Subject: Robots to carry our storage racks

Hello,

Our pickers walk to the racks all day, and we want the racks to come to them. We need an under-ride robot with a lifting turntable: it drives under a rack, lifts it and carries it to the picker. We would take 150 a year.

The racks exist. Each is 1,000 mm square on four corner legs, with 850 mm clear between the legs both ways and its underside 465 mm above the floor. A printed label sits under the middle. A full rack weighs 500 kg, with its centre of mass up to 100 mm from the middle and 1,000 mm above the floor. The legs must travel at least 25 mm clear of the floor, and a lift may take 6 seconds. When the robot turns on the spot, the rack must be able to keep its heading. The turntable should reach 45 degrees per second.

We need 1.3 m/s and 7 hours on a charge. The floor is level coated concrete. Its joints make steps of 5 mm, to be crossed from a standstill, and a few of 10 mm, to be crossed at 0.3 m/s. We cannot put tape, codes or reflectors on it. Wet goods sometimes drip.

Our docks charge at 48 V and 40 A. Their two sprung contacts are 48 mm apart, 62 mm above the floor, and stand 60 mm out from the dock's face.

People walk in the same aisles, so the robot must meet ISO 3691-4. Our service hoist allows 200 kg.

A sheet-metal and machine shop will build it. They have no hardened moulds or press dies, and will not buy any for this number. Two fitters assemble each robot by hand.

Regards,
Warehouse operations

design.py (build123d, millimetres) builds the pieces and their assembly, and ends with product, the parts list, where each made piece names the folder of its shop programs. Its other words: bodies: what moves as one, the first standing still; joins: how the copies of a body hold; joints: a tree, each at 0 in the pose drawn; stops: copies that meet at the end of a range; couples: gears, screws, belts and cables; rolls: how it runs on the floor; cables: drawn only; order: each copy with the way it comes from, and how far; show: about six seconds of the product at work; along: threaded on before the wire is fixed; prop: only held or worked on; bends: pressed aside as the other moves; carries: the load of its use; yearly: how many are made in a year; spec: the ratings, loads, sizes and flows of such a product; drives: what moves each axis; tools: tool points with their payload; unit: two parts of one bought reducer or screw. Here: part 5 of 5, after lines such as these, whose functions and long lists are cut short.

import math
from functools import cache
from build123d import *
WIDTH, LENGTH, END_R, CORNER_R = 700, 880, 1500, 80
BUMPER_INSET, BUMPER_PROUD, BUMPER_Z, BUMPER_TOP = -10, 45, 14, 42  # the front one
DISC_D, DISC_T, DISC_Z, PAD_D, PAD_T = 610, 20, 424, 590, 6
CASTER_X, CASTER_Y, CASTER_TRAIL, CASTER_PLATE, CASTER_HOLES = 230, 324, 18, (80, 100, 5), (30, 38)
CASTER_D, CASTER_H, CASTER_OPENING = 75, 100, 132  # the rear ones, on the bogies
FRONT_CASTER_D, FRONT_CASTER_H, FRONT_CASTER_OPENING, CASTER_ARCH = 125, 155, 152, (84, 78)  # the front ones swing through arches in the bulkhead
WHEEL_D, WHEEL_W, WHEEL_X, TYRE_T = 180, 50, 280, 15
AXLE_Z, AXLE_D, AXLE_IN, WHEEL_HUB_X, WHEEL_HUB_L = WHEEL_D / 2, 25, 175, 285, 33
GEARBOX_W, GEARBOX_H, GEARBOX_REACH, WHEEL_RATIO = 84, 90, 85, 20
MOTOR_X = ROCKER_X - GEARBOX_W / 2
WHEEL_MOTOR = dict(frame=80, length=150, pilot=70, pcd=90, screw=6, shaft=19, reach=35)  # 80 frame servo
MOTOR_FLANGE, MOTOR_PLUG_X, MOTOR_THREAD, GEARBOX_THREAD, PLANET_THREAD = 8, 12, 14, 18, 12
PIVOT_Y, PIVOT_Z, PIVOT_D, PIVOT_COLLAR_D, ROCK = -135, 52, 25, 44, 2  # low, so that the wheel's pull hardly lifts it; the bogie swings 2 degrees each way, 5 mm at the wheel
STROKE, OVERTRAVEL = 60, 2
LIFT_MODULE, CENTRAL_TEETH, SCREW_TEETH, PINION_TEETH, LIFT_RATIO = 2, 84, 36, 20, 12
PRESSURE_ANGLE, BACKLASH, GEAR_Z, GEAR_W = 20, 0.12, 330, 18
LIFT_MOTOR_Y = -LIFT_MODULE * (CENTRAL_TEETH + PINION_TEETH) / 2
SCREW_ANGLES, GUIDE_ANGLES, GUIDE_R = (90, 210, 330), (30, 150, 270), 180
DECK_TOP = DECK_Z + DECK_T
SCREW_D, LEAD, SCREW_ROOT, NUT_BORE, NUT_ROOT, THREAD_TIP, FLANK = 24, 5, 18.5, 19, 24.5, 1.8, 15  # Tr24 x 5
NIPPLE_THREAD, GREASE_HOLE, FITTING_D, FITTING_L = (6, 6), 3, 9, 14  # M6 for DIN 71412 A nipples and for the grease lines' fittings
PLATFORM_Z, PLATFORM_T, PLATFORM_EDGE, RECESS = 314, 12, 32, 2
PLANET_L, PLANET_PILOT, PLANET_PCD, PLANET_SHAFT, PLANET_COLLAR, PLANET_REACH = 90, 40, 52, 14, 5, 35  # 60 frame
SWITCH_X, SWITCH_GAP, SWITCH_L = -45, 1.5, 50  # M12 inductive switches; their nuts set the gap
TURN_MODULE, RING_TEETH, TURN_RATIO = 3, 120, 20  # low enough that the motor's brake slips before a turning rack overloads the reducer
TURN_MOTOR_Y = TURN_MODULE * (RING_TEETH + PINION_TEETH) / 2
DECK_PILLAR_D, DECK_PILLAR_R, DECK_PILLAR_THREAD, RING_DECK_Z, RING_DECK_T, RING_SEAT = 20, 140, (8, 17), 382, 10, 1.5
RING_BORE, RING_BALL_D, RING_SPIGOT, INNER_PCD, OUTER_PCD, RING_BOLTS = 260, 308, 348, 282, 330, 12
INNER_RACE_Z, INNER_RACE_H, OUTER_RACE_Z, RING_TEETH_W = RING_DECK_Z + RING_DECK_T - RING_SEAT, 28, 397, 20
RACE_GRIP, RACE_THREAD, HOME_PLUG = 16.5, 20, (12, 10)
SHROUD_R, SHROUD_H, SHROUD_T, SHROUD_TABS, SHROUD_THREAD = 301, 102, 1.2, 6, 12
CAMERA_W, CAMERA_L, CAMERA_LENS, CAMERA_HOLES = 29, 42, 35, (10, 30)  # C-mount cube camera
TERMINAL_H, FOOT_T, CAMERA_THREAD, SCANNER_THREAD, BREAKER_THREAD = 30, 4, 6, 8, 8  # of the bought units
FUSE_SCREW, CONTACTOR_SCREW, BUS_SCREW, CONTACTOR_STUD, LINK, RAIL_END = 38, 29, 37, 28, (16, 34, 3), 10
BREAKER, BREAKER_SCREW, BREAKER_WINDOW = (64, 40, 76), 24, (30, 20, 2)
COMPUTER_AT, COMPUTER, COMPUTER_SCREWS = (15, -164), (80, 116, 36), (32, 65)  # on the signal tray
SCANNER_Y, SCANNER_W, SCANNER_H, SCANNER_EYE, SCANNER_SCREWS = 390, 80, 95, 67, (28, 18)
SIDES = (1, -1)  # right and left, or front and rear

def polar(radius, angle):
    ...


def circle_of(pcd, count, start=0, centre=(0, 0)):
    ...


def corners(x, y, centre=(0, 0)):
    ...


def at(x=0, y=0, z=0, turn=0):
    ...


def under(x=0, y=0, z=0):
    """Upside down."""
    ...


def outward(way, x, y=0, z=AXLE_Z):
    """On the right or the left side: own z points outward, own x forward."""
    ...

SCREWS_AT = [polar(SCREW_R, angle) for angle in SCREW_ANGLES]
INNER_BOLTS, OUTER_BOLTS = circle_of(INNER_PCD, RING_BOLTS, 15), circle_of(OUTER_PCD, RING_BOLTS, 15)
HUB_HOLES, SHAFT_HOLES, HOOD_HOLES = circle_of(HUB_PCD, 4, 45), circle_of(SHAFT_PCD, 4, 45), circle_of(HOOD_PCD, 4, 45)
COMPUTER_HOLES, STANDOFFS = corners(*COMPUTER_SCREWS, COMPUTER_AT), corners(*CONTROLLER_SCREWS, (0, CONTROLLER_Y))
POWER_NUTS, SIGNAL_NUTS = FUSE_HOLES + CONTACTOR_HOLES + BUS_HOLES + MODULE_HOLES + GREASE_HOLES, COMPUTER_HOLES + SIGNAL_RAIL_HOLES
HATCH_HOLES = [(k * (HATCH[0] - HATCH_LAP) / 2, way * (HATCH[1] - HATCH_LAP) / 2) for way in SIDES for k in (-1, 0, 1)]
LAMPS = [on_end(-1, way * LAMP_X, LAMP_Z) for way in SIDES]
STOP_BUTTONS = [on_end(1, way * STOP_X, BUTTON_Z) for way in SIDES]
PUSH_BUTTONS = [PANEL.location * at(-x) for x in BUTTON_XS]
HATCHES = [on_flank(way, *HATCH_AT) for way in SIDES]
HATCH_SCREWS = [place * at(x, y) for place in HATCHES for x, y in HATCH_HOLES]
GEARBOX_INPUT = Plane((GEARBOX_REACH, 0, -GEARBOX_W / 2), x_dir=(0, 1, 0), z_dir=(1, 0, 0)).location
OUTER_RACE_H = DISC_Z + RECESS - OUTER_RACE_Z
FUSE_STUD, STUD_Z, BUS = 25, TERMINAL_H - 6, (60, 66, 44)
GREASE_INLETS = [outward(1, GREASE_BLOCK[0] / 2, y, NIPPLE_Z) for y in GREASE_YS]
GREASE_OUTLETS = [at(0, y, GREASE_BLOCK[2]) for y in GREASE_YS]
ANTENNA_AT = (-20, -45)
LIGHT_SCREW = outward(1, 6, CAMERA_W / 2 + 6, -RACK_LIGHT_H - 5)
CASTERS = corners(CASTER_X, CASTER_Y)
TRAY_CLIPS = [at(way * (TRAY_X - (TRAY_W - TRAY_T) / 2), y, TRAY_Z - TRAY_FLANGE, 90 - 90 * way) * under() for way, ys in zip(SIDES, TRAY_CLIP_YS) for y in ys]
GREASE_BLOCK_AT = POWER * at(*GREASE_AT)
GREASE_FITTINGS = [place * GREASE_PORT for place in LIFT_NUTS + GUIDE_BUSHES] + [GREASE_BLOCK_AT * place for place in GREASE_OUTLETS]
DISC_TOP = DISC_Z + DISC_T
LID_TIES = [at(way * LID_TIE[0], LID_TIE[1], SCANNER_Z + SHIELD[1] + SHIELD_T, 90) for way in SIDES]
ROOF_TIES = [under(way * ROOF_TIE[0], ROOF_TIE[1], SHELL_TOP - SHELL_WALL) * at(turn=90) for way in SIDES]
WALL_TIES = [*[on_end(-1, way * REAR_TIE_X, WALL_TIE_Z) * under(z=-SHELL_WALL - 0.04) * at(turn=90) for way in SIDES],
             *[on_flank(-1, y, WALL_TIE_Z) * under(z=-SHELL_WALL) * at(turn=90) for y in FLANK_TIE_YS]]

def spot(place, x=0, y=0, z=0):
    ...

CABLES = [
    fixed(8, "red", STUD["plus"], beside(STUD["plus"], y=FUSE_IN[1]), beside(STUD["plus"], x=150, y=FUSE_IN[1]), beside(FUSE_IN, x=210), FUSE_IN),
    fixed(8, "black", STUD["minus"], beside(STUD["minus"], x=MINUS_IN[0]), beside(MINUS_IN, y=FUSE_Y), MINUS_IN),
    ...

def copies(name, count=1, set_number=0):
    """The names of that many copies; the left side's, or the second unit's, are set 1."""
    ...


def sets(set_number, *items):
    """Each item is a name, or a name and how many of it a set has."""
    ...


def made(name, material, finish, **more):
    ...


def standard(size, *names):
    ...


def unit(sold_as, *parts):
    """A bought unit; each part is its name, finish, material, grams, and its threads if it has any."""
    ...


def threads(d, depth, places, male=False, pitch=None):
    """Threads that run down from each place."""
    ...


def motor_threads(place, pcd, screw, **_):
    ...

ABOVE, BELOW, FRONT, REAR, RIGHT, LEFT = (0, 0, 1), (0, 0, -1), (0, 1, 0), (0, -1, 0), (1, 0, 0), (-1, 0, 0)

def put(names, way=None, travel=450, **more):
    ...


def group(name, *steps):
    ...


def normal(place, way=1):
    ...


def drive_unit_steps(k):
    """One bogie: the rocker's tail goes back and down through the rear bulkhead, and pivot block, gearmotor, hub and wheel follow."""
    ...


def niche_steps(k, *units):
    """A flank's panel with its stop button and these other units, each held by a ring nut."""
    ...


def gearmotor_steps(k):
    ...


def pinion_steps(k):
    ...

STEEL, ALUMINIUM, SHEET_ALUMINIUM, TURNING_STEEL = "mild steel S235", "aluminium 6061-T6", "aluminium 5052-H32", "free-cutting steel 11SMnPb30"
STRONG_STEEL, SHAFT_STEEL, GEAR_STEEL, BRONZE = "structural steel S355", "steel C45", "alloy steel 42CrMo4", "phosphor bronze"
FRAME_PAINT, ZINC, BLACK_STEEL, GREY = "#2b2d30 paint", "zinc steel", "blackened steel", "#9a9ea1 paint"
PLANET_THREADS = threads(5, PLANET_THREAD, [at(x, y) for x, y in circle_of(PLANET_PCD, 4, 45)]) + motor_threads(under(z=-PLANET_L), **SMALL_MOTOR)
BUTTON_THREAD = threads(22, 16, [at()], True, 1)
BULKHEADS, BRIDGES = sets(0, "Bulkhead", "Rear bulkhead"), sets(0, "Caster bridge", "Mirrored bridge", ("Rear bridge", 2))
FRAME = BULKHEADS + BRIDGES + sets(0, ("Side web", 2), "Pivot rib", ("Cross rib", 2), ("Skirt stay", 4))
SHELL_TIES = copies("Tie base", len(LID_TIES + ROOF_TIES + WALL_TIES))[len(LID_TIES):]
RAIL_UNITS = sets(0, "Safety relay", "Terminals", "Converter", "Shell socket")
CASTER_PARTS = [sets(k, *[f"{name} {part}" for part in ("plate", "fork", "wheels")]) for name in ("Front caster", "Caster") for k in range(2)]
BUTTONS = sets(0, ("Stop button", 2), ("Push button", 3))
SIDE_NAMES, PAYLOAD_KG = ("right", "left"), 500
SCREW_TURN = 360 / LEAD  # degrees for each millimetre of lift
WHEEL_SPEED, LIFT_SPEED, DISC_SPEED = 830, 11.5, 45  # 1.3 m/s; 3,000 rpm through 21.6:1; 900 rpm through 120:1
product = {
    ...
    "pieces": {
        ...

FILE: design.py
        **made("Pivot block", ALUMINIUM, "aluminium"), **made("Caster pad", STRONG_STEEL, ZINC),
        **made("Screw post", STRONG_STEEL, BLACK_STEEL), **made("Guide deck", ALUMINIUM, "aluminium"), **made("Lift nut", BRONZE, "bronze"),
        **made("Lift screw", GEAR_STEEL, "steel"), **made("Guide bush", BRONZE, "bronze"), **made("Guide rod", "hardened shaft steel", "chrome"),
        **made("Rod holder", ALUMINIUM, "aluminium"), **made("Platform", STEEL, ZINC), **made("Hollow shaft", SHAFT_STEEL, BLACK_STEEL),
        **made("Central gear", GEAR_STEEL, BLACK_STEEL), **made("Screw gear", GEAR_STEEL, BLACK_STEEL), **made("Lift pinion", GEAR_STEEL, BLACK_STEEL),
        **made("Turn pinion", GEAR_STEEL, BLACK_STEEL), **made("Pinion washer", TURNING_STEEL, ZINC), **made("Switch bracket", STRONG_STEEL, ZINC),
        **made("Deck pillar", TURNING_STEEL, ZINC), **made("Ring deck", STEEL, ZINC), **made("Disc", ALUMINIUM, "#151517 paint"),
        **made("Disc pad", "rubber NBR", "#26282a rubber"), **made("Disc window", "acrylic", "clear"), **made("Shroud", "steel DC01", "#151517 paint"),
        **made("Camera hood", "PA12", "black plastic"), **made("Floor camera bracket", STEEL, ZINC), **made("Rack camera bracket", "steel DC01", ZINC),
        **made("Power tray", SHEET_ALUMINIUM, "aluminium"), **made("Signal tray", SHEET_ALUMINIUM, "aluminium"), **made("Heat plate", ALUMINIUM, "aluminium"),
        **made("Power panel", SHEET_ALUMINIUM, "aluminium"), **made("Signal panel", SHEET_ALUMINIUM, "aluminium"), **made("Contactor link", "copper", "tin"),
        **made("Battery tray", SHEET_ALUMINIUM, FRAME_PAINT), **made("Battery strap", STRONG_STEEL, ZINC), **made("Battery pad", "rubber NBR", "black rubber"),
        **made("Strap pad", "foam", "black foam"), **made("Scanner bracket", STRONG_STEEL, ZINC), **made("Scanner shield", SHEET_ALUMINIUM, "#151517 paint"),
        **made("Lamp board", "FR4", "green"), **made("Ring board", "FR4", "green"), **made("Controller board", "FR4", "green"),

        **unit("twin-wheel swivel castor 125 mm, 400 kg", ("Front caster plate", ZINC, "steel", 430), ("Front caster fork", ZINC, "steel", 560),
               ("Front caster wheels", "#8c2f1e plastic", "polyurethane", 720)),
        **unit("twin-wheel swivel castor 75 mm, 300 kg", ("Caster plate", ZINC, "steel", 430), ("Caster fork", ZINC, "steel", 420), ("Caster wheels", "#8c2f1e plastic", "polyurethane", 300)),
        **unit("drive wheel 180 x 50, antistatic polyurethane on iron, bore 25 H7 with keyway",
               ("Wheel core", "dark grey paint", "cast iron", 1720), ("Tyre", "#b5651d rubber", "polyurethane", 460)),
        **unit("right-angle bevel gearbox 20:1, 90 frame, hollow output 25, 130 Nm",
               ("Wheel reducer", "aluminium", "aluminium", 2100, threads(8, GEARBOX_THREAD, [at(x, y) for x, y in HUB_HOLES]) + motor_threads(GEARBOX_INPUT, **WHEEL_MOTOR)),
               ("Wheel reducer output", "steel", "steel", 600), ("Wheel reducer input", "steel", "steel", 250)),
        **unit("servo motor 48 V 750 W, 2.39 Nm, 3000 rpm, with 24 V brake and SIL 2 sin/cos encoder", ("Wheel motor", "black paint", "aluminium", 2500), ("Wheel motor shaft", "steel", "steel", 600)),
        **unit("servo motor 48 V 400 W, 1.27 Nm, 3000 rpm, with 24 V brake and 2500-line encoder", ("Platform motor", "black paint", "aluminium", 1350), ("Platform motor shaft", "steel", "steel", 300)),
        **{name: part for use, ratio in (("Lift", LIFT_RATIO), ("Turn", TURN_RATIO)) for name, part in unit(
            f"planetary gearbox {ratio}:1, 60 frame, 40 Nm", (f"{use} reducer", "aluminium", "steel", 750, PLANET_THREADS),
            (f"{use} reducer output", "steel", "steel", 240, threads(5, PLANET_THREAD + 1, [at(z=PLANET_REACH)])), (f"{use} reducer input", "steel", "steel", 110)).items()},
        **unit("sealed four-point slewing ring bearing 260 x 366 x 35, 120 hardened teeth of module 3, static axial load 200 kN", ("Inner race", "steel", "bearing steel", 4700),
               ("Outer race", BLACK_STEEL, "bearing steel", 5270, threads(8, RACE_THREAD, [at(x, y, OUTER_RACE_H) for x, y in OUTER_BOLTS]))),
        **standard("BEARING 6205", "Wheel bearing outer", "Wheel bearing inner"),
        **unit("ball bearing 61812-2RS, 60 x 78 x 10", ("Gear bearing outer", "steel", "bearing steel", 65), ("Gear bearing inner", "steel", "bearing steel", 40)),
        **unit("thrust ball bearing 51104, 20 x 35 x 10", ("Thrust washer", "steel", "bearing steel", 14), ("Thrust race", "steel", "bearing steel", 24)),
        **unit("needle thrust bearing AXK 2035 with two washers, 20 x 35 x 4", ("Needle bearing", "steel", "bearing steel", 16)),
        **unit("PTFE-lined flanged bush ISO 3547, 25 x 28 x 21.5", ("Pivot bush", "bronze", "bronze", 25)),
        **unit("PTFE-lined bush ISO 3547, 20 x 23 x 8", ("Screw bush", "bronze", "bronze", 7)),
        **unit("grease nipple DIN 71412 A, M6", ("Grease nipple", ZINC, "steel", 2, threads(6, 5, [at()], True))),
        **unit("push-in grease fitting M6 for 4 mm tube, 200 bar", ("Grease fitting", "nickel", "brass", 5, threads(6, 5, [at()], True))),
        **unit("six-way grease nipple block, M6 ports", ("Grease block", "aluminium", "aluminium", 140, threads(*NIPPLE_THREAD, GREASE_INLETS + GREASE_OUTLETS))),
        **unit("circlip DIN 471 25 x 1.2", ("Axle circlip", BLACK_STEEL, "spring steel", 2)), **unit("circlip DIN 471 60 x 2", ("Shaft circlip", BLACK_STEEL, "spring steel", 13)),
        **unit("parallel key DIN 6885 A 8 x 7 x 40", ("Reducer key", "steel", "steel", 17)), **unit("parallel key DIN 6885 A 8 x 7 x 25", ("Wheel key", "steel", "steel", 10)),
        **unit("parallel key DIN 6885 A 5 x 5 x 14", ("Gear key", "steel", "steel", 3)),
        **unit("rubber safety edge with contact strip, 24 V, self-adhesive, 1300 long", ("Contact strip", "black rubber", "rubber", 220)),
        **unit("foam safety bumper with rubber skin and contact strip, 24 V, self-adhesive, 1400 long", ("Front bumper", "black rubber", "rubber", 600)),
        **unit("rubber ribbon safety edge 19 x 4 with contact strip, 24 V, self-adhesive, 460 long", ("Flank edge", "#e8ab00 rubber", "rubber", 45)),
        **unit("EPDM lip seal profile with low-friction coat, self-adhesive, 1930 long", ("Wiper", "black rubber", "rubber EPDM", 85)),
        **unit("bead of elastic polyurethane adhesive 8 x 2, 1950 long", ("Roof ring bond", "black rubber", "rubber", 38)),
        **unit("bead of elastic polyurethane adhesive 8 x 2, 560 long", ("Lamp bond", "black rubber", "rubber", 12)),
        **unit("rubber buffer sleeve EPDM 45 Shore A, 24 x 12 x 20", ("Post buffer", "black rubber", "rubber EPDM", 8)),
        **unit("rubber buffer sleeve EPDM 45 Shore A, 16 x 8 x 20", ("Pillar buffer", "black rubber", "rubber EPDM", 4)),
        **unit("insulating boot for an M6 stud", ("Stud boot", "red rubber", "rubber", 2)), **unit("insulating boot for two M6 studs and their link", ("Link boot", "red rubber", "rubber", 4)),
        **unit("rubber grommet 42 x 6", ("Grommet", "black rubber", "rubber", 5)), **unit("anti-reflection glass window 40 x 2", ("Hood glass", "clear", "glass", 6)),
        **unit("rubber grommet 16 x 1.2", ("Shield grommet", "black rubber", "rubber", 1)),
        **unit("self-adhesive cable tie base 20 x 20 with tie", ("Tie base", "black plastic", "PA6", 2)), **unit("edge clip with cable tie, for 3 mm", ("Tray clip", "black plastic", "PA6", 2)),
        **unit("panel fuse holder 22 mm with fuse 6 A 60 V", ("Logic fuse", "black plastic", "plastic", 40, BUTTON_THREAD)),
        **unit("panel socket 22 mm with cap, for network and 24 V", ("Service socket", "black plastic", "plastic", 35, BUTTON_THREAD)),
        **unit("LiFePO4 battery pack 48 V 40 Ah with BMS protection, thermistors, on and off input, switched and fused charge port, and terminal covers", ("Battery", "#24456e paint", "steel", 22000)),
        **unit("servo drive 48 V, 20 A, 60 A peak, CANopen, with safe torque off, quick-stop input, encoder loop-through, separate 24 V for logic and brake, and brake output", ("Servo drive", "#3a3d42 paint", "aluminium", 450)),
        **unit("bolt-down fuse 100 A 58 V in holder", ("Main fuse", "black plastic", "plastic", 70)),
        **unit("panel-mounted DC circuit breaker and main switch, lockable, two poles, 63 A 60 V",
               ("Breaker", "black plastic", "plastic", 240, threads(4, BREAKER_THREAD, [at(x, y) for x, y in circle_of(2 * BREAKER_SCREW, 2)]))),
        **unit("DC contactor 100 A 48 V with mirror contact, coil 24 V", ("Contactor", "black plastic", "plastic", 220, threads(6, 14, [at(0, way * CONTACTOR_STUD, STUD_Z + 14) for way in SIDES], True))),
        **unit("precharge module 48 V, 22 ohm, with thermal cut-out", ("Precharge module", "black plastic", "plastic", 50)),
        **unit("brake chopper 58 V with resistor, 1 kJ a stop", ("Brake chopper", "aluminium", "aluminium", 190)),
        **unit("two-pole distribution terminal block 125 A with four fuses of 30 A", ("Distribution block", "#7d8388 plastic", "plastic", 200)),
        **unit("configurable safety relay 24 V with inputs for stops, edges, scanner and feedback, two-axis speed monitor for sin/cos encoders, and delayed outputs", ("Safety relay", "#e8c400 plastic", "plastic", 300)),
        **unit("push-in distribution terminal block 24 V, two poles, 20 A", ("Terminals", "#7d8388 plastic", "plastic", 70)),
        **unit("DC-DC converter 48 V to 24 V, 120 W", ("Converter", "#3a3d42 plastic", "plastic", 300)),
        **unit("keyed 24-pole connector socket for rail", ("Shell socket", "#7d8388 plastic", "plastic", 60)), **unit("keyed 24-pole connector plug", ("Shell plug", "#7d8388 plastic", "plastic", 50)),
        **unit("top-hat rail EN 60715 35 x 7.5 x 200", ("Signal rail", ZINC, "steel", 70)),
        **unit("fanless navigation computer with Wi-Fi, 24 V 25 W", ("Computer", "#45484d paint", "aluminium", 800, threads(6.35, 7, [at(*ANTENNA_AT, COMPUTER[2] + 7)], True, 0.7))),
        **unit("Wi-Fi stub antenna, SMA", ("Antenna", "black plastic", "plastic", 10, threads(6.35, 8, [at(z=8)], pitch=0.7))),
        **unit("global-shutter USB camera 5 V 3 W with C-mount lens", ("Camera", "black paint", "aluminium", 130, threads(3, CAMERA_THREAD, [outward(1, CAMERA_W / 2, 0, -z) for z in CAMERA_HOLES]))),
        **unit("LED ring light 24 V 2 W that clamps on a 29 mm lens", ("Rack light", "black paint", "aluminium", 50, threads(3, 5.25, [LIGHT_SCREW * at(z=-6.75)]))),
        **unit("safety laser scanner 24 V 6 W, type 3, with switched fields", ("Scanner", "#1c1c1e plastic", "plastic", 800, threads(5, SCANNER_THREAD, [under(x, y) for x, y in corners(*SCANNER_SCREWS)]))),
        **unit("two-pole dock charging contact block 60 V 40 A", ("Charging block", "#1c1c1e plastic", "plastic", 420)),
        **unit("speaker 8 ohm 3 W", ("Speaker", "black plastic", "plastic", 80)),
        **unit("inductive proximity sensor M12, 24 V, 4 mm", ("Proximity switch", "nickel", "brass", 25, threads(12, SWITCH_L - 8, [at()], True, 1))),
        **unit("emergency stop button 22 mm, two break contacts, 24 V", ("Stop button", "red plastic", "plastic", 50, BUTTON_THREAD)),
        **unit("push button 22 mm, 24 V", ("Push button", "stainless steel", "stainless steel", 35, BUTTON_THREAD)),
        **unit("ring nut M22 x 1", ("Panel nut", "nickel", "brass", 8, threads(22, 5, [at(z=5)], pitch=1))),
        **unit("heavy washer DIN 6340 M12, 13 x 35 x 5", ("Gear washer", BLACK_STEEL, "steel", 32)), **unit("large washer ISO 7093 M8", ("Dimple washer", "stainless steel", "stainless steel", 6)),
        **unit("large washer ISO 7093 M5", ("Shell washer", "stainless steel", "stainless steel", 1.5)),
        **unit("hardened washer DIN 6340 M12, 13 x 35 x 5", ("Pivot washer", BLACK_STEEL, "steel", 32)),
        "Lower bundle": {"bought": "bundle of flat cartons 520 x 440", "finish": "#8a5f38 card", "material": "card", "grams": 4500, "prop": True},
        "Upper bundle": {"bought": "bundle of flat cartons 610 x 450", "finish": "#c19b6c card", "material": "card", "grams": 4600, "prop": True},

        **standard("ISO4762 M4x10", "Drive screw", "Unit screw", "Speaker screw"), **standard("ISO4762 M4x16", "Hood screw"),
        **standard("ISO4762 M5x10", "Bracket screw"), **standard("ISO4762 M5x12", "Floor bracket screw", "Scanner screw"), **standard("ISO4762 M5x16", "Shell pillar screw"),
        **standard("ISO4762 M5x20", "Platform motor screw"), **standard("ISO4762 M6x10", "Strap screw", "Tray screw"), **standard("ISO4762 M6x12", "Heat plate screw", "Charger screw"),
        **standard("ISO4762 M6x20", "Wheel motor screw", "Bush screw", "Shaft screw"), **standard("ISO4762 M6x35", "Nut screw"), **standard("ISO4762 M6x50", "Block screw"),
        **standard("ISO4762 M8x16", "Pad screw"), **standard("ISO4762 M8x20", "Lifting post screw"), **standard("ISO4762 M8x35", "Hub screw"),
        **standard("ISO4762 M8x25", "Caster screw", "Pillar foot screw", "Race screw", "Disc screw"), **standard("ISO4762 M10x40", "Rod screw"), **standard("ISO4762 M12x30", "Pivot screw"),
        **standard("ISO7380 M3x6", "Rack camera screw", "Hatch screw"), **standard("ISO7380 M3x8", "Floor camera screw", "Board screw"), **standard("ISO7380 M3x12", "Lens screw", "Light screw"),
        **standard("ISO7380 M4x6", "Skirt screw"), **standard("ISO7380 M4x8", "Rack bracket screw", "Rail screw", "Panel screw", "Breaker screw"),
        **standard("ISO7380 M5x8", "Battery tray screw", "Tab screw"),
        **standard("ISO7380 M5x12", "Shroud screw", "Shell screw"), **standard("ISO7380 M8x20", "Dimple screw"),
        **standard("ISO10642 M5x16", "Pinion screw"), **standard("ISO10642 M5x20", "Reducer screw"), **standard("ISO10642 M6x16", "Post screw"),
        **standard("ISO10642 M8x20", "End screw", "Pillar top screw"),
        **standard("TAPPING 2.9x9.5", "Ring board screw"), **standard("ISO7040 M8", "Caster nut"), **standard("ISO7040 M12", "Gear nut"),
        **standard("ISO4035 M12x1", "Switch nut"), **standard("ISO4032 M6", "Stud nut"), **standard("ISO7089 M12", "Post washer"), **standard("ISO7089 M8", "Pillar washer"),
        **standard("CLINCH M4", "Clinch nut", "Panel clinch nut"), **standard("STANDOFF M3x12", "Standoff"), **standard("INSERT M3x4", "Hatch insert"),
        **standard("ISO2338 6x16", "Block dowel"), **standard("ISO2338 4x12", "Camera dowel"), **standard("ISO2338 12x10", "Home plug"),
    },
    "bodies": {
        "chassis": ["Base plate-1"],
        **{f"{side} rocker": sets(k, "Rocker", "Hub housing", ("Hub screw", 4), ("Wheel bearing outer", 2), "Wheel reducer", "Wheel motor", ("Wheel motor screw", 4),
                                  "Pivot pin", "Pivot washer", "Pivot screw", "Caster pad", ("Pad screw", 4), "Caster plate") + sets(k + 2, "End washer", "End screw") for k, side in enumerate(SIDE_NAMES)},
        **{f"{side} wheel": sets(k, "Tyre", "Wheel core", "Wheel axle", ("Wheel bearing inner", 2), "Bearing spacer", "Axle circlip", "Reducer key", "Wheel key",
                                 "Wheel reducer output", "End washer", "End screw") for k, side in enumerate(SIDE_NAMES)},
        **{f"{side} rotor": sets(k, "Wheel motor shaft", "Wheel reducer input") for k, side in enumerate(SIDE_NAMES)},
        **{f"caster {k}": [fork] for k, (_, fork, _) in enumerate(CASTER_PARTS, 1)},
        **{f"caster wheels {k}": [wheels] for k, (_, _, wheels) in enumerate(CASTER_PARTS, 1)},
        "platform": sets(0, "Platform", ("Screw bush", 3), ("Needle bearing", 3), ("Thrust race", 3), ("Guide rod", 3), ("Rod holder", 3), ("Rod screw", 3), "Hollow shaft", ("Shaft screw", 4),
                         ("Gear bearing inner", 2), "Clip spacer", "Shaft circlip", "Lift reducer", "Turn reducer", ("Platform motor", 2), ("Platform motor screw", 8), ("Reducer screw", 8),
                         ("Deck pillar", 6), ("Pillar foot screw", 6), ("Pillar top screw", 6), "Ring deck", "Inner race", ("Race screw", RING_BOLTS),
                         "Rack camera bracket", ("Rack bracket screw", 2), ("Rack camera screw", 2), "Rack light", "Light screw")
        + copies("End washer", 7)[4:] + copies("End screw", 7)[4:] + ["Camera-2", "Proximity switch-3", "Switch nut-5"],
        **{f"screw {k + 1}": sets(k, "Lift screw", "Thrust washer", "Gear key", "Screw gear", "Gear washer", "Gear nut") for k in range(3)},
        "central gear": sets(0, "Central gear", ("Gear bearing outer", 2)),
        **{f"{use.lower()} pinion": sets(0, f"{use} pinion", f"{use} reducer output") + sets(k, "Pinion washer", "Pinion screw") for k, use in enumerate(("Lift", "Turn"))},
        **{f"{use.lower()} rotor": sets(k, "Platform motor shaft") + [f"{use} reducer input-1"] for k, use in enumerate(("Lift", "Turn"))},
        "disc": sets(0, "Disc", "Outer race", ("Disc screw", RING_BOLTS), "Disc pad", "Disc window", "Home plug", "Shroud", ("Shroud screw", SHROUD_TABS),
                     ("Shroud tab", SHROUD_TABS), "Lower bundle", "Upper bundle"),
    },
    "joins": [
        *[[piece, "Base plate-1", "weld"] for piece in FRAME],  # MIG fillets, in a fixture
        *[[web, wall, "weld"] for web in copies("Side web", 2) for wall in BULKHEADS],
        *[[rib, web, "weld"] for rib in sets(0, "Pivot rib", ("Cross rib", 2)) for web in copies("Side web", 2)],
        *[[piece, BULKHEADS[k // 2], "weld"] for pieces in (BRIDGES, copies("Skirt bracket", 4)) for k, piece in enumerate(pieces)],
        *[[*sets(k, "Caster pad", "Rocker"), "weld"] for k in range(2)],
        *[[f"Tab-{k + 1}", on, "weld"] for k, on in enumerate(2 * ["Front skirt-1"] + 2 * ["Rear skirt-1"])],  # spot welds
        *[[tab, "Shroud-1", "weld"] for tab in copies("Shroud tab", SHROUD_TABS)],  # spot welds
        *[[f"Wheel bearing inner-{k + 1}", f"Wheel axle-{k // 2 + 1}", "press"] for k in range(4)],
        *[[ring, "Central gear-1", "press"] for ring in copies("Gear bearing outer", 2)],
        *[[f"Thrust washer-{k + 1}", f"Lift screw-{k + 1}", "press"] for k in range(3)],
        *[[f"Pivot bush-{k + 1}", f"Pivot block-{k // 2 + 1}", "press"] for k in range(4)],
        *[[bush, "Platform-1", "press"] for bush in copies("Screw bush", 3)],
        *[[dowel, "Base plate-1", "press"] for dowel in copies("Block dowel", 4)],
        *[[nut, panel, "press"] for k, panel in enumerate(sets(0, "Power panel", "Signal panel")) for nut in copies("Panel clinch nut", 2, k)],
        *[[insert, "Shell-1", "press"] for insert in copies("Hatch insert", len(HATCH_SCREWS))],  # set hot
        *[[nut, "Power tray-1" if k < len(POWER_NUTS) else "Signal tray-1", "press"] for k, nut in enumerate(copies("Clinch nut", len(POWER_NUTS + SIGNAL_NUTS)))],
        *[[standoff, "Signal tray-1", "press"] for standoff in copies("Standoff", 4)],
        ["Camera dowel-1", "Guide deck-1", "press"], ["Home plug-1", "Disc-1", "press"], ["Shell plug-1", "Shell socket-1", "press"],
        *[[f"Axle circlip-{k + 1}", f"Wheel axle-{k + 1}", "snap"] for k in range(2)], ["Shaft circlip-1", "Hollow shaft-1", "snap"],
        *[[grommet, "Heat plate-1", "snap"] for grommet in copies("Grommet", 2)], *[[grommet, "Scanner shield-1", "snap"] for grommet in copies("Shield grommet", 2)],
        *[[base, "Shell-1" if base in SHELL_TIES else "Scanner shield-1", "glue"] for base in copies("Tie base", len(LID_TIES + SHELL_TIES))],
        *[[f"Tray clip-{k + 1}", ("Power tray-1", "Signal tray-1")[k // 3], "clamp"] for k in range(len(TRAY_CLIPS))], ["Rack light-1", "Camera-2", "clamp"],
        *[[pad, "Battery strap-1", "glue"] for pad in copies("Strap pad", 2)],
        *[[item, "Signal rail-1", "snap"] for item in RAIL_UNITS],
        *[[strip, "Base plate-1", "glue"] for strip in sets(0, "Contact strip", "Front bumper")], *[[edge, "Shell-1", "glue"] for edge in copies("Flank edge", 2)],
        *[[bead, piece, "glue"] for bead, bonded in (sets(0, "Roof ring bond", "Roof ring"), *[sets(k, "Lamp bond", "Lamp carrier") for k in range(2)]) for piece in (bonded, "Shell-1")],
        ["Wiper-1", "Roof ring-1", "glue"], *[[*sets(k, "Stud boot", "Contactor"), "press"] for k in range(2)], ["Link boot-1", "Contactor-1", "press"],
        ["Disc pad-1", "Disc-1", "glue"], ["Disc window-1", "Disc-1", "glue"], ["Hood glass-1", "Camera hood-1", "glue"], ["Battery pad-1", "Battery tray-1", "glue"],
        ["Lower bundle-1", "Disc pad-1", "rests"], ["Upper bundle-1", "Lower bundle-1", "rests"],
    ],
    "joints": [
        *[joint for way, side in zip(SIDES, SIDE_NAMES) for joint in (
            {"name": f"{side} rocker", "type": "hinge", "on": "chassis", "moves": f"{side} rocker", "at": (way * WHEEL_X, PIVOT_Y, PIVOT_Z), "axis": RIGHT, "range": (-ROCK, ROCK)},
            {"name": f"{side} wheel", "type": "hinge", "on": f"{side} rocker", "moves": f"{side} wheel", "at": (way * WHEEL_X, 0, AXLE_Z), "axis": LEFT},
            {"name": f"{side} rotor", "type": "hinge", "on": f"{side} rocker", "moves": f"{side} rotor", "at": (way * MOTOR_X, GEARBOX_REACH, AXLE_Z), "axis": FRONT})],
        *[joint for k, ((x, y), on, d) in enumerate(zip(CASTERS, ("chassis", "chassis", "right rocker", "left rocker"), 2 * [FRONT_CASTER_D] + 2 * [CASTER_D]), 1) for joint in (
            {"name": f"caster {k}", "type": "hinge", "on": on, "moves": f"caster {k}", "at": (x, y, d + 15), "axis": ABOVE},
            {"name": f"caster wheels {k}", "type": "hinge", "on": f"caster {k}", "moves": f"caster wheels {k}", "at": (x, y - CASTER_TRAIL, d / 2), "axis": LEFT})],
        {"name": "lift", "type": "slide", "on": "chassis", "moves": "platform", "at": (0, 0, PLATFORM_Z), "axis": ABOVE, "range": (0, STROKE)},
        *[{"name": name, "type": "hinge", "on": "platform", "moves": name, "at": (x, y, z), "axis": ABOVE} for name, (x, y), z in (
            *[(f"screw {k}", spot, PLATFORM_Z) for k, spot in enumerate(SCREWS_AT, 1)], ("central gear", (0, 0), GEAR_Z), ("disc", (0, 0), OUTER_RACE_Z),
            ("lift pinion", (0, LIFT_MOTOR_Y), PLATFORM_Z), ("lift rotor", (0, LIFT_MOTOR_Y), PLATFORM_Z - PLANET_L),
            ("turn pinion", (0, TURN_MOTOR_Y), RING_DECK_Z), ("turn rotor", (0, TURN_MOTOR_Y), RING_DECK_Z - PLANET_L))],
    ],
    "stops": [{"joint": f"{side} rocker", "at": way * ROCK, "between": [f"Rocker-{k + 1}", "Rear bulkhead-1"]} for k, side in enumerate(SIDE_NAMES) for way in SIDES],
    "couples": [
        *[{"follows": f"{side} rotor", "drive": f"{side} wheel", "ratio": WHEEL_RATIO, "between": sets(k, "Wheel reducer input", "Wheel reducer output"), "unit": True} for k, side in enumerate(SIDE_NAMES)],
        {"follows": "screw 1", "drive": "lift", "ratio": SCREW_TURN, "between": ["Lift screw-1", "Lift nut-1"]},
        {"follows": "central gear", "drive": "screw 1", "ratio": -SCREW_TEETH / CENTRAL_TEETH, "between": ["Central gear-1", "Screw gear-1"]},
        *[{"follows": f"screw {k}", "drive": "central gear", "ratio": -CENTRAL_TEETH / SCREW_TEETH, "between": [f"Screw gear-{k}", "Central gear-1"]} for k in (2, 3)],
        {"follows": "lift pinion", "drive": "central gear", "ratio": -CENTRAL_TEETH / PINION_TEETH, "between": ["Lift pinion-1", "Central gear-1"]},
        {"follows": "lift rotor", "drive": "lift pinion", "ratio": LIFT_RATIO, "between": ["Lift reducer input-1", "Lift reducer output-1"], "unit": True},
        {"follows": "turn pinion", "drive": "disc", "ratio": -RING_TEETH / PINION_TEETH, "between": ["Turn pinion-1", "Outer race-1"]},
        {"follows": "turn rotor", "drive": "turn pinion", "ratio": TURN_RATIO, "between": ["Turn reducer input-1", "Turn reducer output-1"], "unit": True},
    ],
    "drives": [
        # 2.39 Nm x 20 x 0.9; the drive's current limit keeps the peak under the gearbox's 130 Nm
        *[{"joint": f"{side} wheel", "by": sets(k, "Wheel motor", "Wheel motor shaft"), "rated": 43, "peak": 120, "speed": WHEEL_SPEED, "brake": True} for k, side in enumerate(SIDE_NAMES)],
        # The planetaries' output bearings set the next two ratings: 700 N on the pinion for good, 1,000 N at the drive's current limit.
        # 1.27 Nm x 21.6 x 0.87 on greased screws of 5 mm lead and 30% efficiency gives 9 kN; the load asks 5.4
        {"joint": "lift", "by": sets(0, "Platform motor", "Platform motor shaft"), "rated": 9000, "peak": 12000, "speed": LIFT_SPEED, "brake": True},
        # 1.27 Nm x 120 x 0.85 could give 130 Nm; a full rack asks 60
        {"joint": "disc", "by": sets(1, "Platform motor", "Platform motor shaft"), "rated": 100, "peak": 150, "speed": DISC_SPEED, "brake": True},
    ],
    # The load's centre lies within 100 of the axis and 1,000 of the floor; the robot speeds up at 0.5 m/s2, and takes floor steps of 5 from a stand and of 10 at 0.3 m/s.
    # The scanner looks ahead only, so the robot turns round to travel back, and backs off the dock at 0.1 m/s, from which it stops within the contact strip's travel.
    "tools": [{"on": "Disc-1", "at": (0, 0, DISC_TOP + PAD_T), "payload_kg": PAYLOAD_KG}],
    "rolls": {"along": FRONT, "wheels": [*[[f"{side} wheel", f"Tyre-{k}"] for k, side in enumerate(SIDE_NAMES, 1)], *[[f"caster wheels {k}", parts[2]] for k, parts in enumerate(CASTER_PARTS, 1)]]},
    "bends": [["Wiper-1", "Shroud-1"]],
    "cables": CABLES,
    # Screws in metal get medium threadlocker; lift screws, guide rods and gears get lithium grease. Neither is listed
    # The gear nuts are tightened to 40 Nm, and the guide rods' screws with the lift lowered, so that each rod finds its bush
    "order": [
        put("Base plate-1"), put([*BULKHEADS, "Pivot rib-1"], ABOVE, 200), put(copies("Side web", 2), ABOVE, 200),
        put(BRIDGES + sets(0, ("Cross rib", 2), ("Skirt bracket", 4), ("Skirt stay", 4)), ABOVE, 200),
        *drive_unit_steps(0), *drive_unit_steps(1),
        *[put(parts, path=[(0, 12, 0), (0, 0, -200)]) for parts in CASTER_PARTS[:2]], *[put(parts, BELOW, 200) for parts in CASTER_PARTS[2:]],
        put(sets(0, ("Caster screw", 8), ("Pad screw", 8)), BELOW, 200), put(copies("Caster nut", 8), ABOVE, 60),
        group("hood", put("Camera hood-1"), put("Hood glass-1", ABOVE, 40), put("Ring board-1", BELOW, 30), put(copies("Ring board screw", 3), BELOW, 30)),
        put("@hood", ABOVE, 180), put(copies("Hood screw", 4), ABOVE, 180),
        group("limit switches", put("Switch bracket-1"), put(copies("Proximity switch", 2), RIGHT, 70), put(copies("Switch nut", 2), RIGHT, 50), put(copies("Switch nut", 2, 1), LEFT, 50)),
        put("@limit switches", ABOVE, 180), put(copies("Bracket screw", 2), ABOVE, 230),

        group("floor camera", put("Floor camera bracket-1"), put("Camera-1", LEFT, 40), put(copies("Floor camera screw", 2), RIGHT, 90)),
        group("rack camera", put("Rack camera bracket-1"), put("Camera-2", LEFT, 40), put(copies("Rack camera screw", 2), RIGHT, 60)),
        gearmotor_steps(0), gearmotor_steps(1),
        group("central gear", put("Central gear-1"), *[put(sets(k, "Gear bearing outer", "Gear bearing inner"), BELOW, 40) for k in (1, 0)]),
        group("platform", put("Platform-1"), put(copies("Screw bush", 3), ABOVE, 30), put("Hollow shaft-1", BELOW, 60), put(copies("Shaft screw", 4), BELOW, 40),
              put("@rack camera", BELOW, 120), put(copies("Rack bracket screw", 2), BELOW, 30),
              put("@Lift gearmotor", BELOW, 60), put(copies("Reducer screw", 4), ABOVE, 100),
              put(copies("Deck pillar", 6), ABOVE, 90), put(copies("Pillar foot screw", 6), BELOW, 260),
              put(copies("Rod holder", 3), BELOW, 240), put(copies("Guide rod", 3), BELOW, 240), put(copies("Rod screw", 3), ABOVE, 130),
              put("@central gear", ABOVE, 90), put("Clip spacer-1", ABOVE, 70), put("Shaft circlip-1", ABOVE, 70), *pinion_steps(0),
              put("Rack light-1", ABOVE, 40), put("Light screw-1", RIGHT, 40)),
        group("ring deck", put("Ring deck-1"), put("@Turn gearmotor", BELOW, 60), put(copies("Reducer screw", 4, 1), ABOVE, 60), *pinion_steps(1),
              put("Proximity switch-3", ABOVE, 70), put("Switch nut-5", ABOVE, 50)),
        group("lift", put("Guide deck-1"), put(copies("Lift nut", 3), ABOVE, 50), put(copies("Screw post", 3), BELOW, 40), put(copies("Nut screw", 12), ABOVE, 60),
              put(copies("Guide bush", 3), ABOVE, 80), put(copies("Bush screw", 12), ABOVE, 50),
              *[put(f"Grease fitting-{k}", normal(place), 20) for k, place in enumerate(GREASE_FITTINGS[:6], 1)],
              put("Camera dowel-1", ABOVE, 40), put("@floor camera", ABOVE, 200), put(copies("Floor bracket screw", 2), ABOVE, 40),
              *[put(f"Lift screw-{k}", ABOVE, 120, lead=LEAD, at=(x, y, DECK_TOP)) for k, (x, y) in enumerate(SCREWS_AT, 1)],  # all to one height
              *[put(sets(k, "Thrust washer", "Thrust race"), ABOVE, 80) for k in range(3)], put("@platform", ABOVE, 300),
              put(copies("End washer", 7)[4:], BELOW, 150), put(copies("End screw", 7)[4:], BELOW, 160),
              put(copies("Needle bearing", 3), ABOVE, 80), *[put(f"Gear key-{k}", (*polar(1, angle), 0), 100) for k, angle in enumerate(SCREW_ANGLES, 1)],
              put(copies("Screw gear", 3), ABOVE, 80), put(copies("Gear washer", 3), ABOVE, 60), put(copies("Gear nut", 3), ABOVE, 60),
              put("@ring deck", ABOVE, 280), put(copies("Pillar top screw", 6), ABOVE, 60),
              put(["Inner race-1", "Outer race-1"], ABOVE, 60), put(copies("Race screw", RING_BOLTS), ABOVE, 60)),
        put("@lift", ABOVE), put(copies("Post screw", 12), BELOW, 40),

        put("Speaker-1", ABOVE), put(copies("Speaker screw", 2), ABOVE),
        group("drives", put("Heat plate-1"), put(copies("Grommet", 2), FRONT, 30), put(copies("Servo drive", 4), FRONT, 30), put(copies("Drive screw", 8), FRONT, 90)),
        put("@drives", path=[(0, 12, 0), (0, 12, 450)]), put(copies("Heat plate screw", 4), FRONT, 200),
        put("Charging block-1", ABOVE), put(copies("Charger screw", 2), ABOVE),
        group("front skirt", put("Front skirt-1"), put(copies("Tab", 2), ABOVE, 150)), put("@front skirt", FRONT), put(copies("Tab screw", 2), ABOVE),
        group("scanner", put("Scanner bracket-1"), put("Scanner shield-1", ABOVE, 30), put(copies("Shield grommet", 2), REAR, 60),
              put("Scanner-1", FRONT, 90), put(copies("Scanner screw", 4), BELOW, 120), put(copies("Tie base", len(LID_TIES)), ABOVE, 30)),
        put("@scanner", path=[(0, 0, 20), (0, 8, 20), (0, 8, 450)]), put(copies("Bracket screw", 2, 1), ABOVE),
        group("power panel", *niche_steps(0, "Logic fuse-1"), put("Breaker-1", LEFT, 60), put(copies("Breaker screw", 2), RIGHT, 50)),
        group("signal panel", *niche_steps(1, "Service socket-1")),
        group("grease block", put("Grease block-1"), put(copies("Grease nipple", 6), RIGHT, 20), put(copies("Grease fitting", 6, 1), ABOVE, 20)),
        group("power tray", put("Power tray-1"), put(copies("Clinch nut", len(POWER_NUTS)), BELOW, 100),
              put(sets(0, "Main fuse", ("Contactor", 2), "Distribution block", "Brake chopper", "Precharge module"), ABOVE, 40), put("@grease block", ABOVE, 70),
              put(copies("Unit screw", len(POWER_NUTS)), ABOVE, 90),
              put("Contactor link-1", ABOVE, 60), put(copies("Stud nut", 4), ABOVE, 60), put(sets(0, ("Stud boot", 2), "Link boot"), ABOVE, 60),
              put("@power panel", ABOVE, 90), put(copies("Panel screw", 2), BELOW, 80), put(copies("Tray clip", 3), BELOW, 100)),
        group("signal tray", put("Signal tray-1"), put(copies("Clinch nut", len(POWER_NUTS + SIGNAL_NUTS))[len(POWER_NUTS):] + copies("Standoff", 4), BELOW, 110),
              put(sets(0, "Computer", "Signal rail", "Controller board"), ABOVE, 40),
              put(copies("Unit screw", len(POWER_NUTS + COMPUTER_HOLES))[len(POWER_NUTS):] + sets(0, ("Rail screw", 2), ("Board screw", 4)), ABOVE, 80),
              put(RAIL_UNITS, ABOVE, 80), put("@signal panel", ABOVE, 90), put(copies("Panel screw", 2, 1), BELOW, 80),
              put("Antenna-1", ABOVE, 100), put(copies("Tray clip", len(TRAY_CLIPS))[3:], BELOW, 100)),
        put("@power tray", ABOVE), put("@signal tray", ABOVE), put(copies("Tray screw", 4), FRONT, 200), put(copies("Tray screw", 4, 1), REAR, 200),
        put("Battery tray-1", ABOVE), put(copies("Battery tray screw", 4), ABOVE), put("Battery pad-1", ABOVE), put("Battery-1", ABOVE),
        group("strap", put("Battery strap-1"), put(copies("Strap pad", 2), BELOW, 200)), put("@strap", ABOVE), put(copies("Strap screw", 2), ABOVE),

        group("rear skirt", put("Rear skirt-1"), put(copies("Tab", 2, 1), ABOVE, 150)),
        put("@rear skirt", REAR), put(copies("Tab screw", 2, 1), ABOVE), put("Front bumper-1", FRONT), put("Contact strip-1", REAR),
        *[step for k, way in enumerate((RIGHT, LEFT)) for step in (put(sets(k, "Side skirt"), way, 60), put(copies("Skirt screw", 8, k), way, 30))],
        put(sets(0, ("Lifting post", 4), ("Shell pillar", 4)), ABOVE),
        put(sets(0, ("Lifting post screw", 4), ("Shell pillar screw", 4)), BELOW, 200),
        put(sets(0, ("Post washer", 4), ("Pillar washer", 4)), ABOVE, 40), put(sets(0, ("Post buffer", 4), ("Pillar buffer", 4)), ABOVE, 40),
        group("shroud", put("Shroud-1"), put(copies("Shroud tab", SHROUD_TABS), ABOVE, 50)),
        group("disc", put("Disc-1"), put("Home plug-1", BELOW, 30), put("@shroud", BELOW, 30), put(copies("Shroud screw", SHROUD_TABS), BELOW, 100), put(["Disc window-1", "Disc pad-1"], ABOVE, 30)),
        put("@disc", ABOVE, 120), put(copies("Disc screw", RING_BOLTS), ABOVE, 60),

        group("shell", put("Shell-1"), put("Roof ring bond-1", BELOW, 280), put("Roof ring-1", BELOW, 280), put("Wiper-1", ABOVE, 40),
              put("Flank edge-1", RIGHT, 40), put("Flank edge-2", LEFT, 40), *[put(copies("Hatch insert", len(HATCH_HOLES), k), normal(place), 20) for k, place in enumerate(HATCHES)],
              *[put(base, normal(place), 30) for base, place in zip(SHELL_TIES, ROOF_TIES + WALL_TIES)],
              *[step for k, place in enumerate(LAMPS) for step in (put(sets(k, "Lamp bond"), normal(place, -1), 60), put(sets(k, "Lamp carrier"), normal(place, -1), 60), put(sets(k, "Lens"), normal(place), 40),
                                                                   put(sets(k, "Lamp board"), normal(place, -1), 40), put(sets(k, ("Lens screw", 2)), normal(place, -1), 40))],
              *[step for k, (name, place) in enumerate(zip(BUTTONS, STOP_BUTTONS + PUSH_BUTTONS)) for step in (put(name, normal(place), 70), put(sets(k, "Panel nut"), normal(place, -1), 60))]),
        put("@shell", ABOVE), put(sets(0, ("Dimple washer", 4), ("Shell washer", 4)), ABOVE, 40), put(sets(0, ("Dimple screw", 4), ("Shell screw", 4)), ABOVE, 60),
        put("Shell plug-1", path=[(0, 0, 14), (-130, 0, 14)]),  # through the left hatch
        *[step for k, place in enumerate(HATCHES) for step in (put(sets(k, "Hatch"), normal(place), 30), put(copies("Hatch screw", len(HATCH_HOLES), k), normal(place), 30))],
        put("Lower bundle-1", ABOVE, 50), put("Upper bundle-1", ABOVE, 50),
    ],
    "show": [{"light": True, "seconds": 0.3}, {"move": {"roll": 500}, "seconds": 1.3}, {"move": {"lift": STROKE}, "seconds": 1.2}, {"move": {"disc": 180}, "seconds": 1.5},
             {"move": {"roll": 0, "disc": 0}, "seconds": 1.5}, {"move": {"lift": 0}, "seconds": 1}],
    "carries": [{"on": ["Disc pad-1"], "newtons": 4900}],
    "spec": {
        "size": [WIDTH - 2 * BUMPER_INSET, None, None],  # over the front bumper
        "grams": 172000,
        "volts": 48, "run_hours": 7,
        "flows": [{"of": "grease", "in": spot(GREASE_BLOCK_AT * inlet, z=9), "out": spot(GREASE_BLOCK_AT * outlet, z=FITTING_L - 1), "bore": 1.5} for inlet, outlet in zip(GREASE_INLETS, GREASE_OUTLETS)],
    },
}
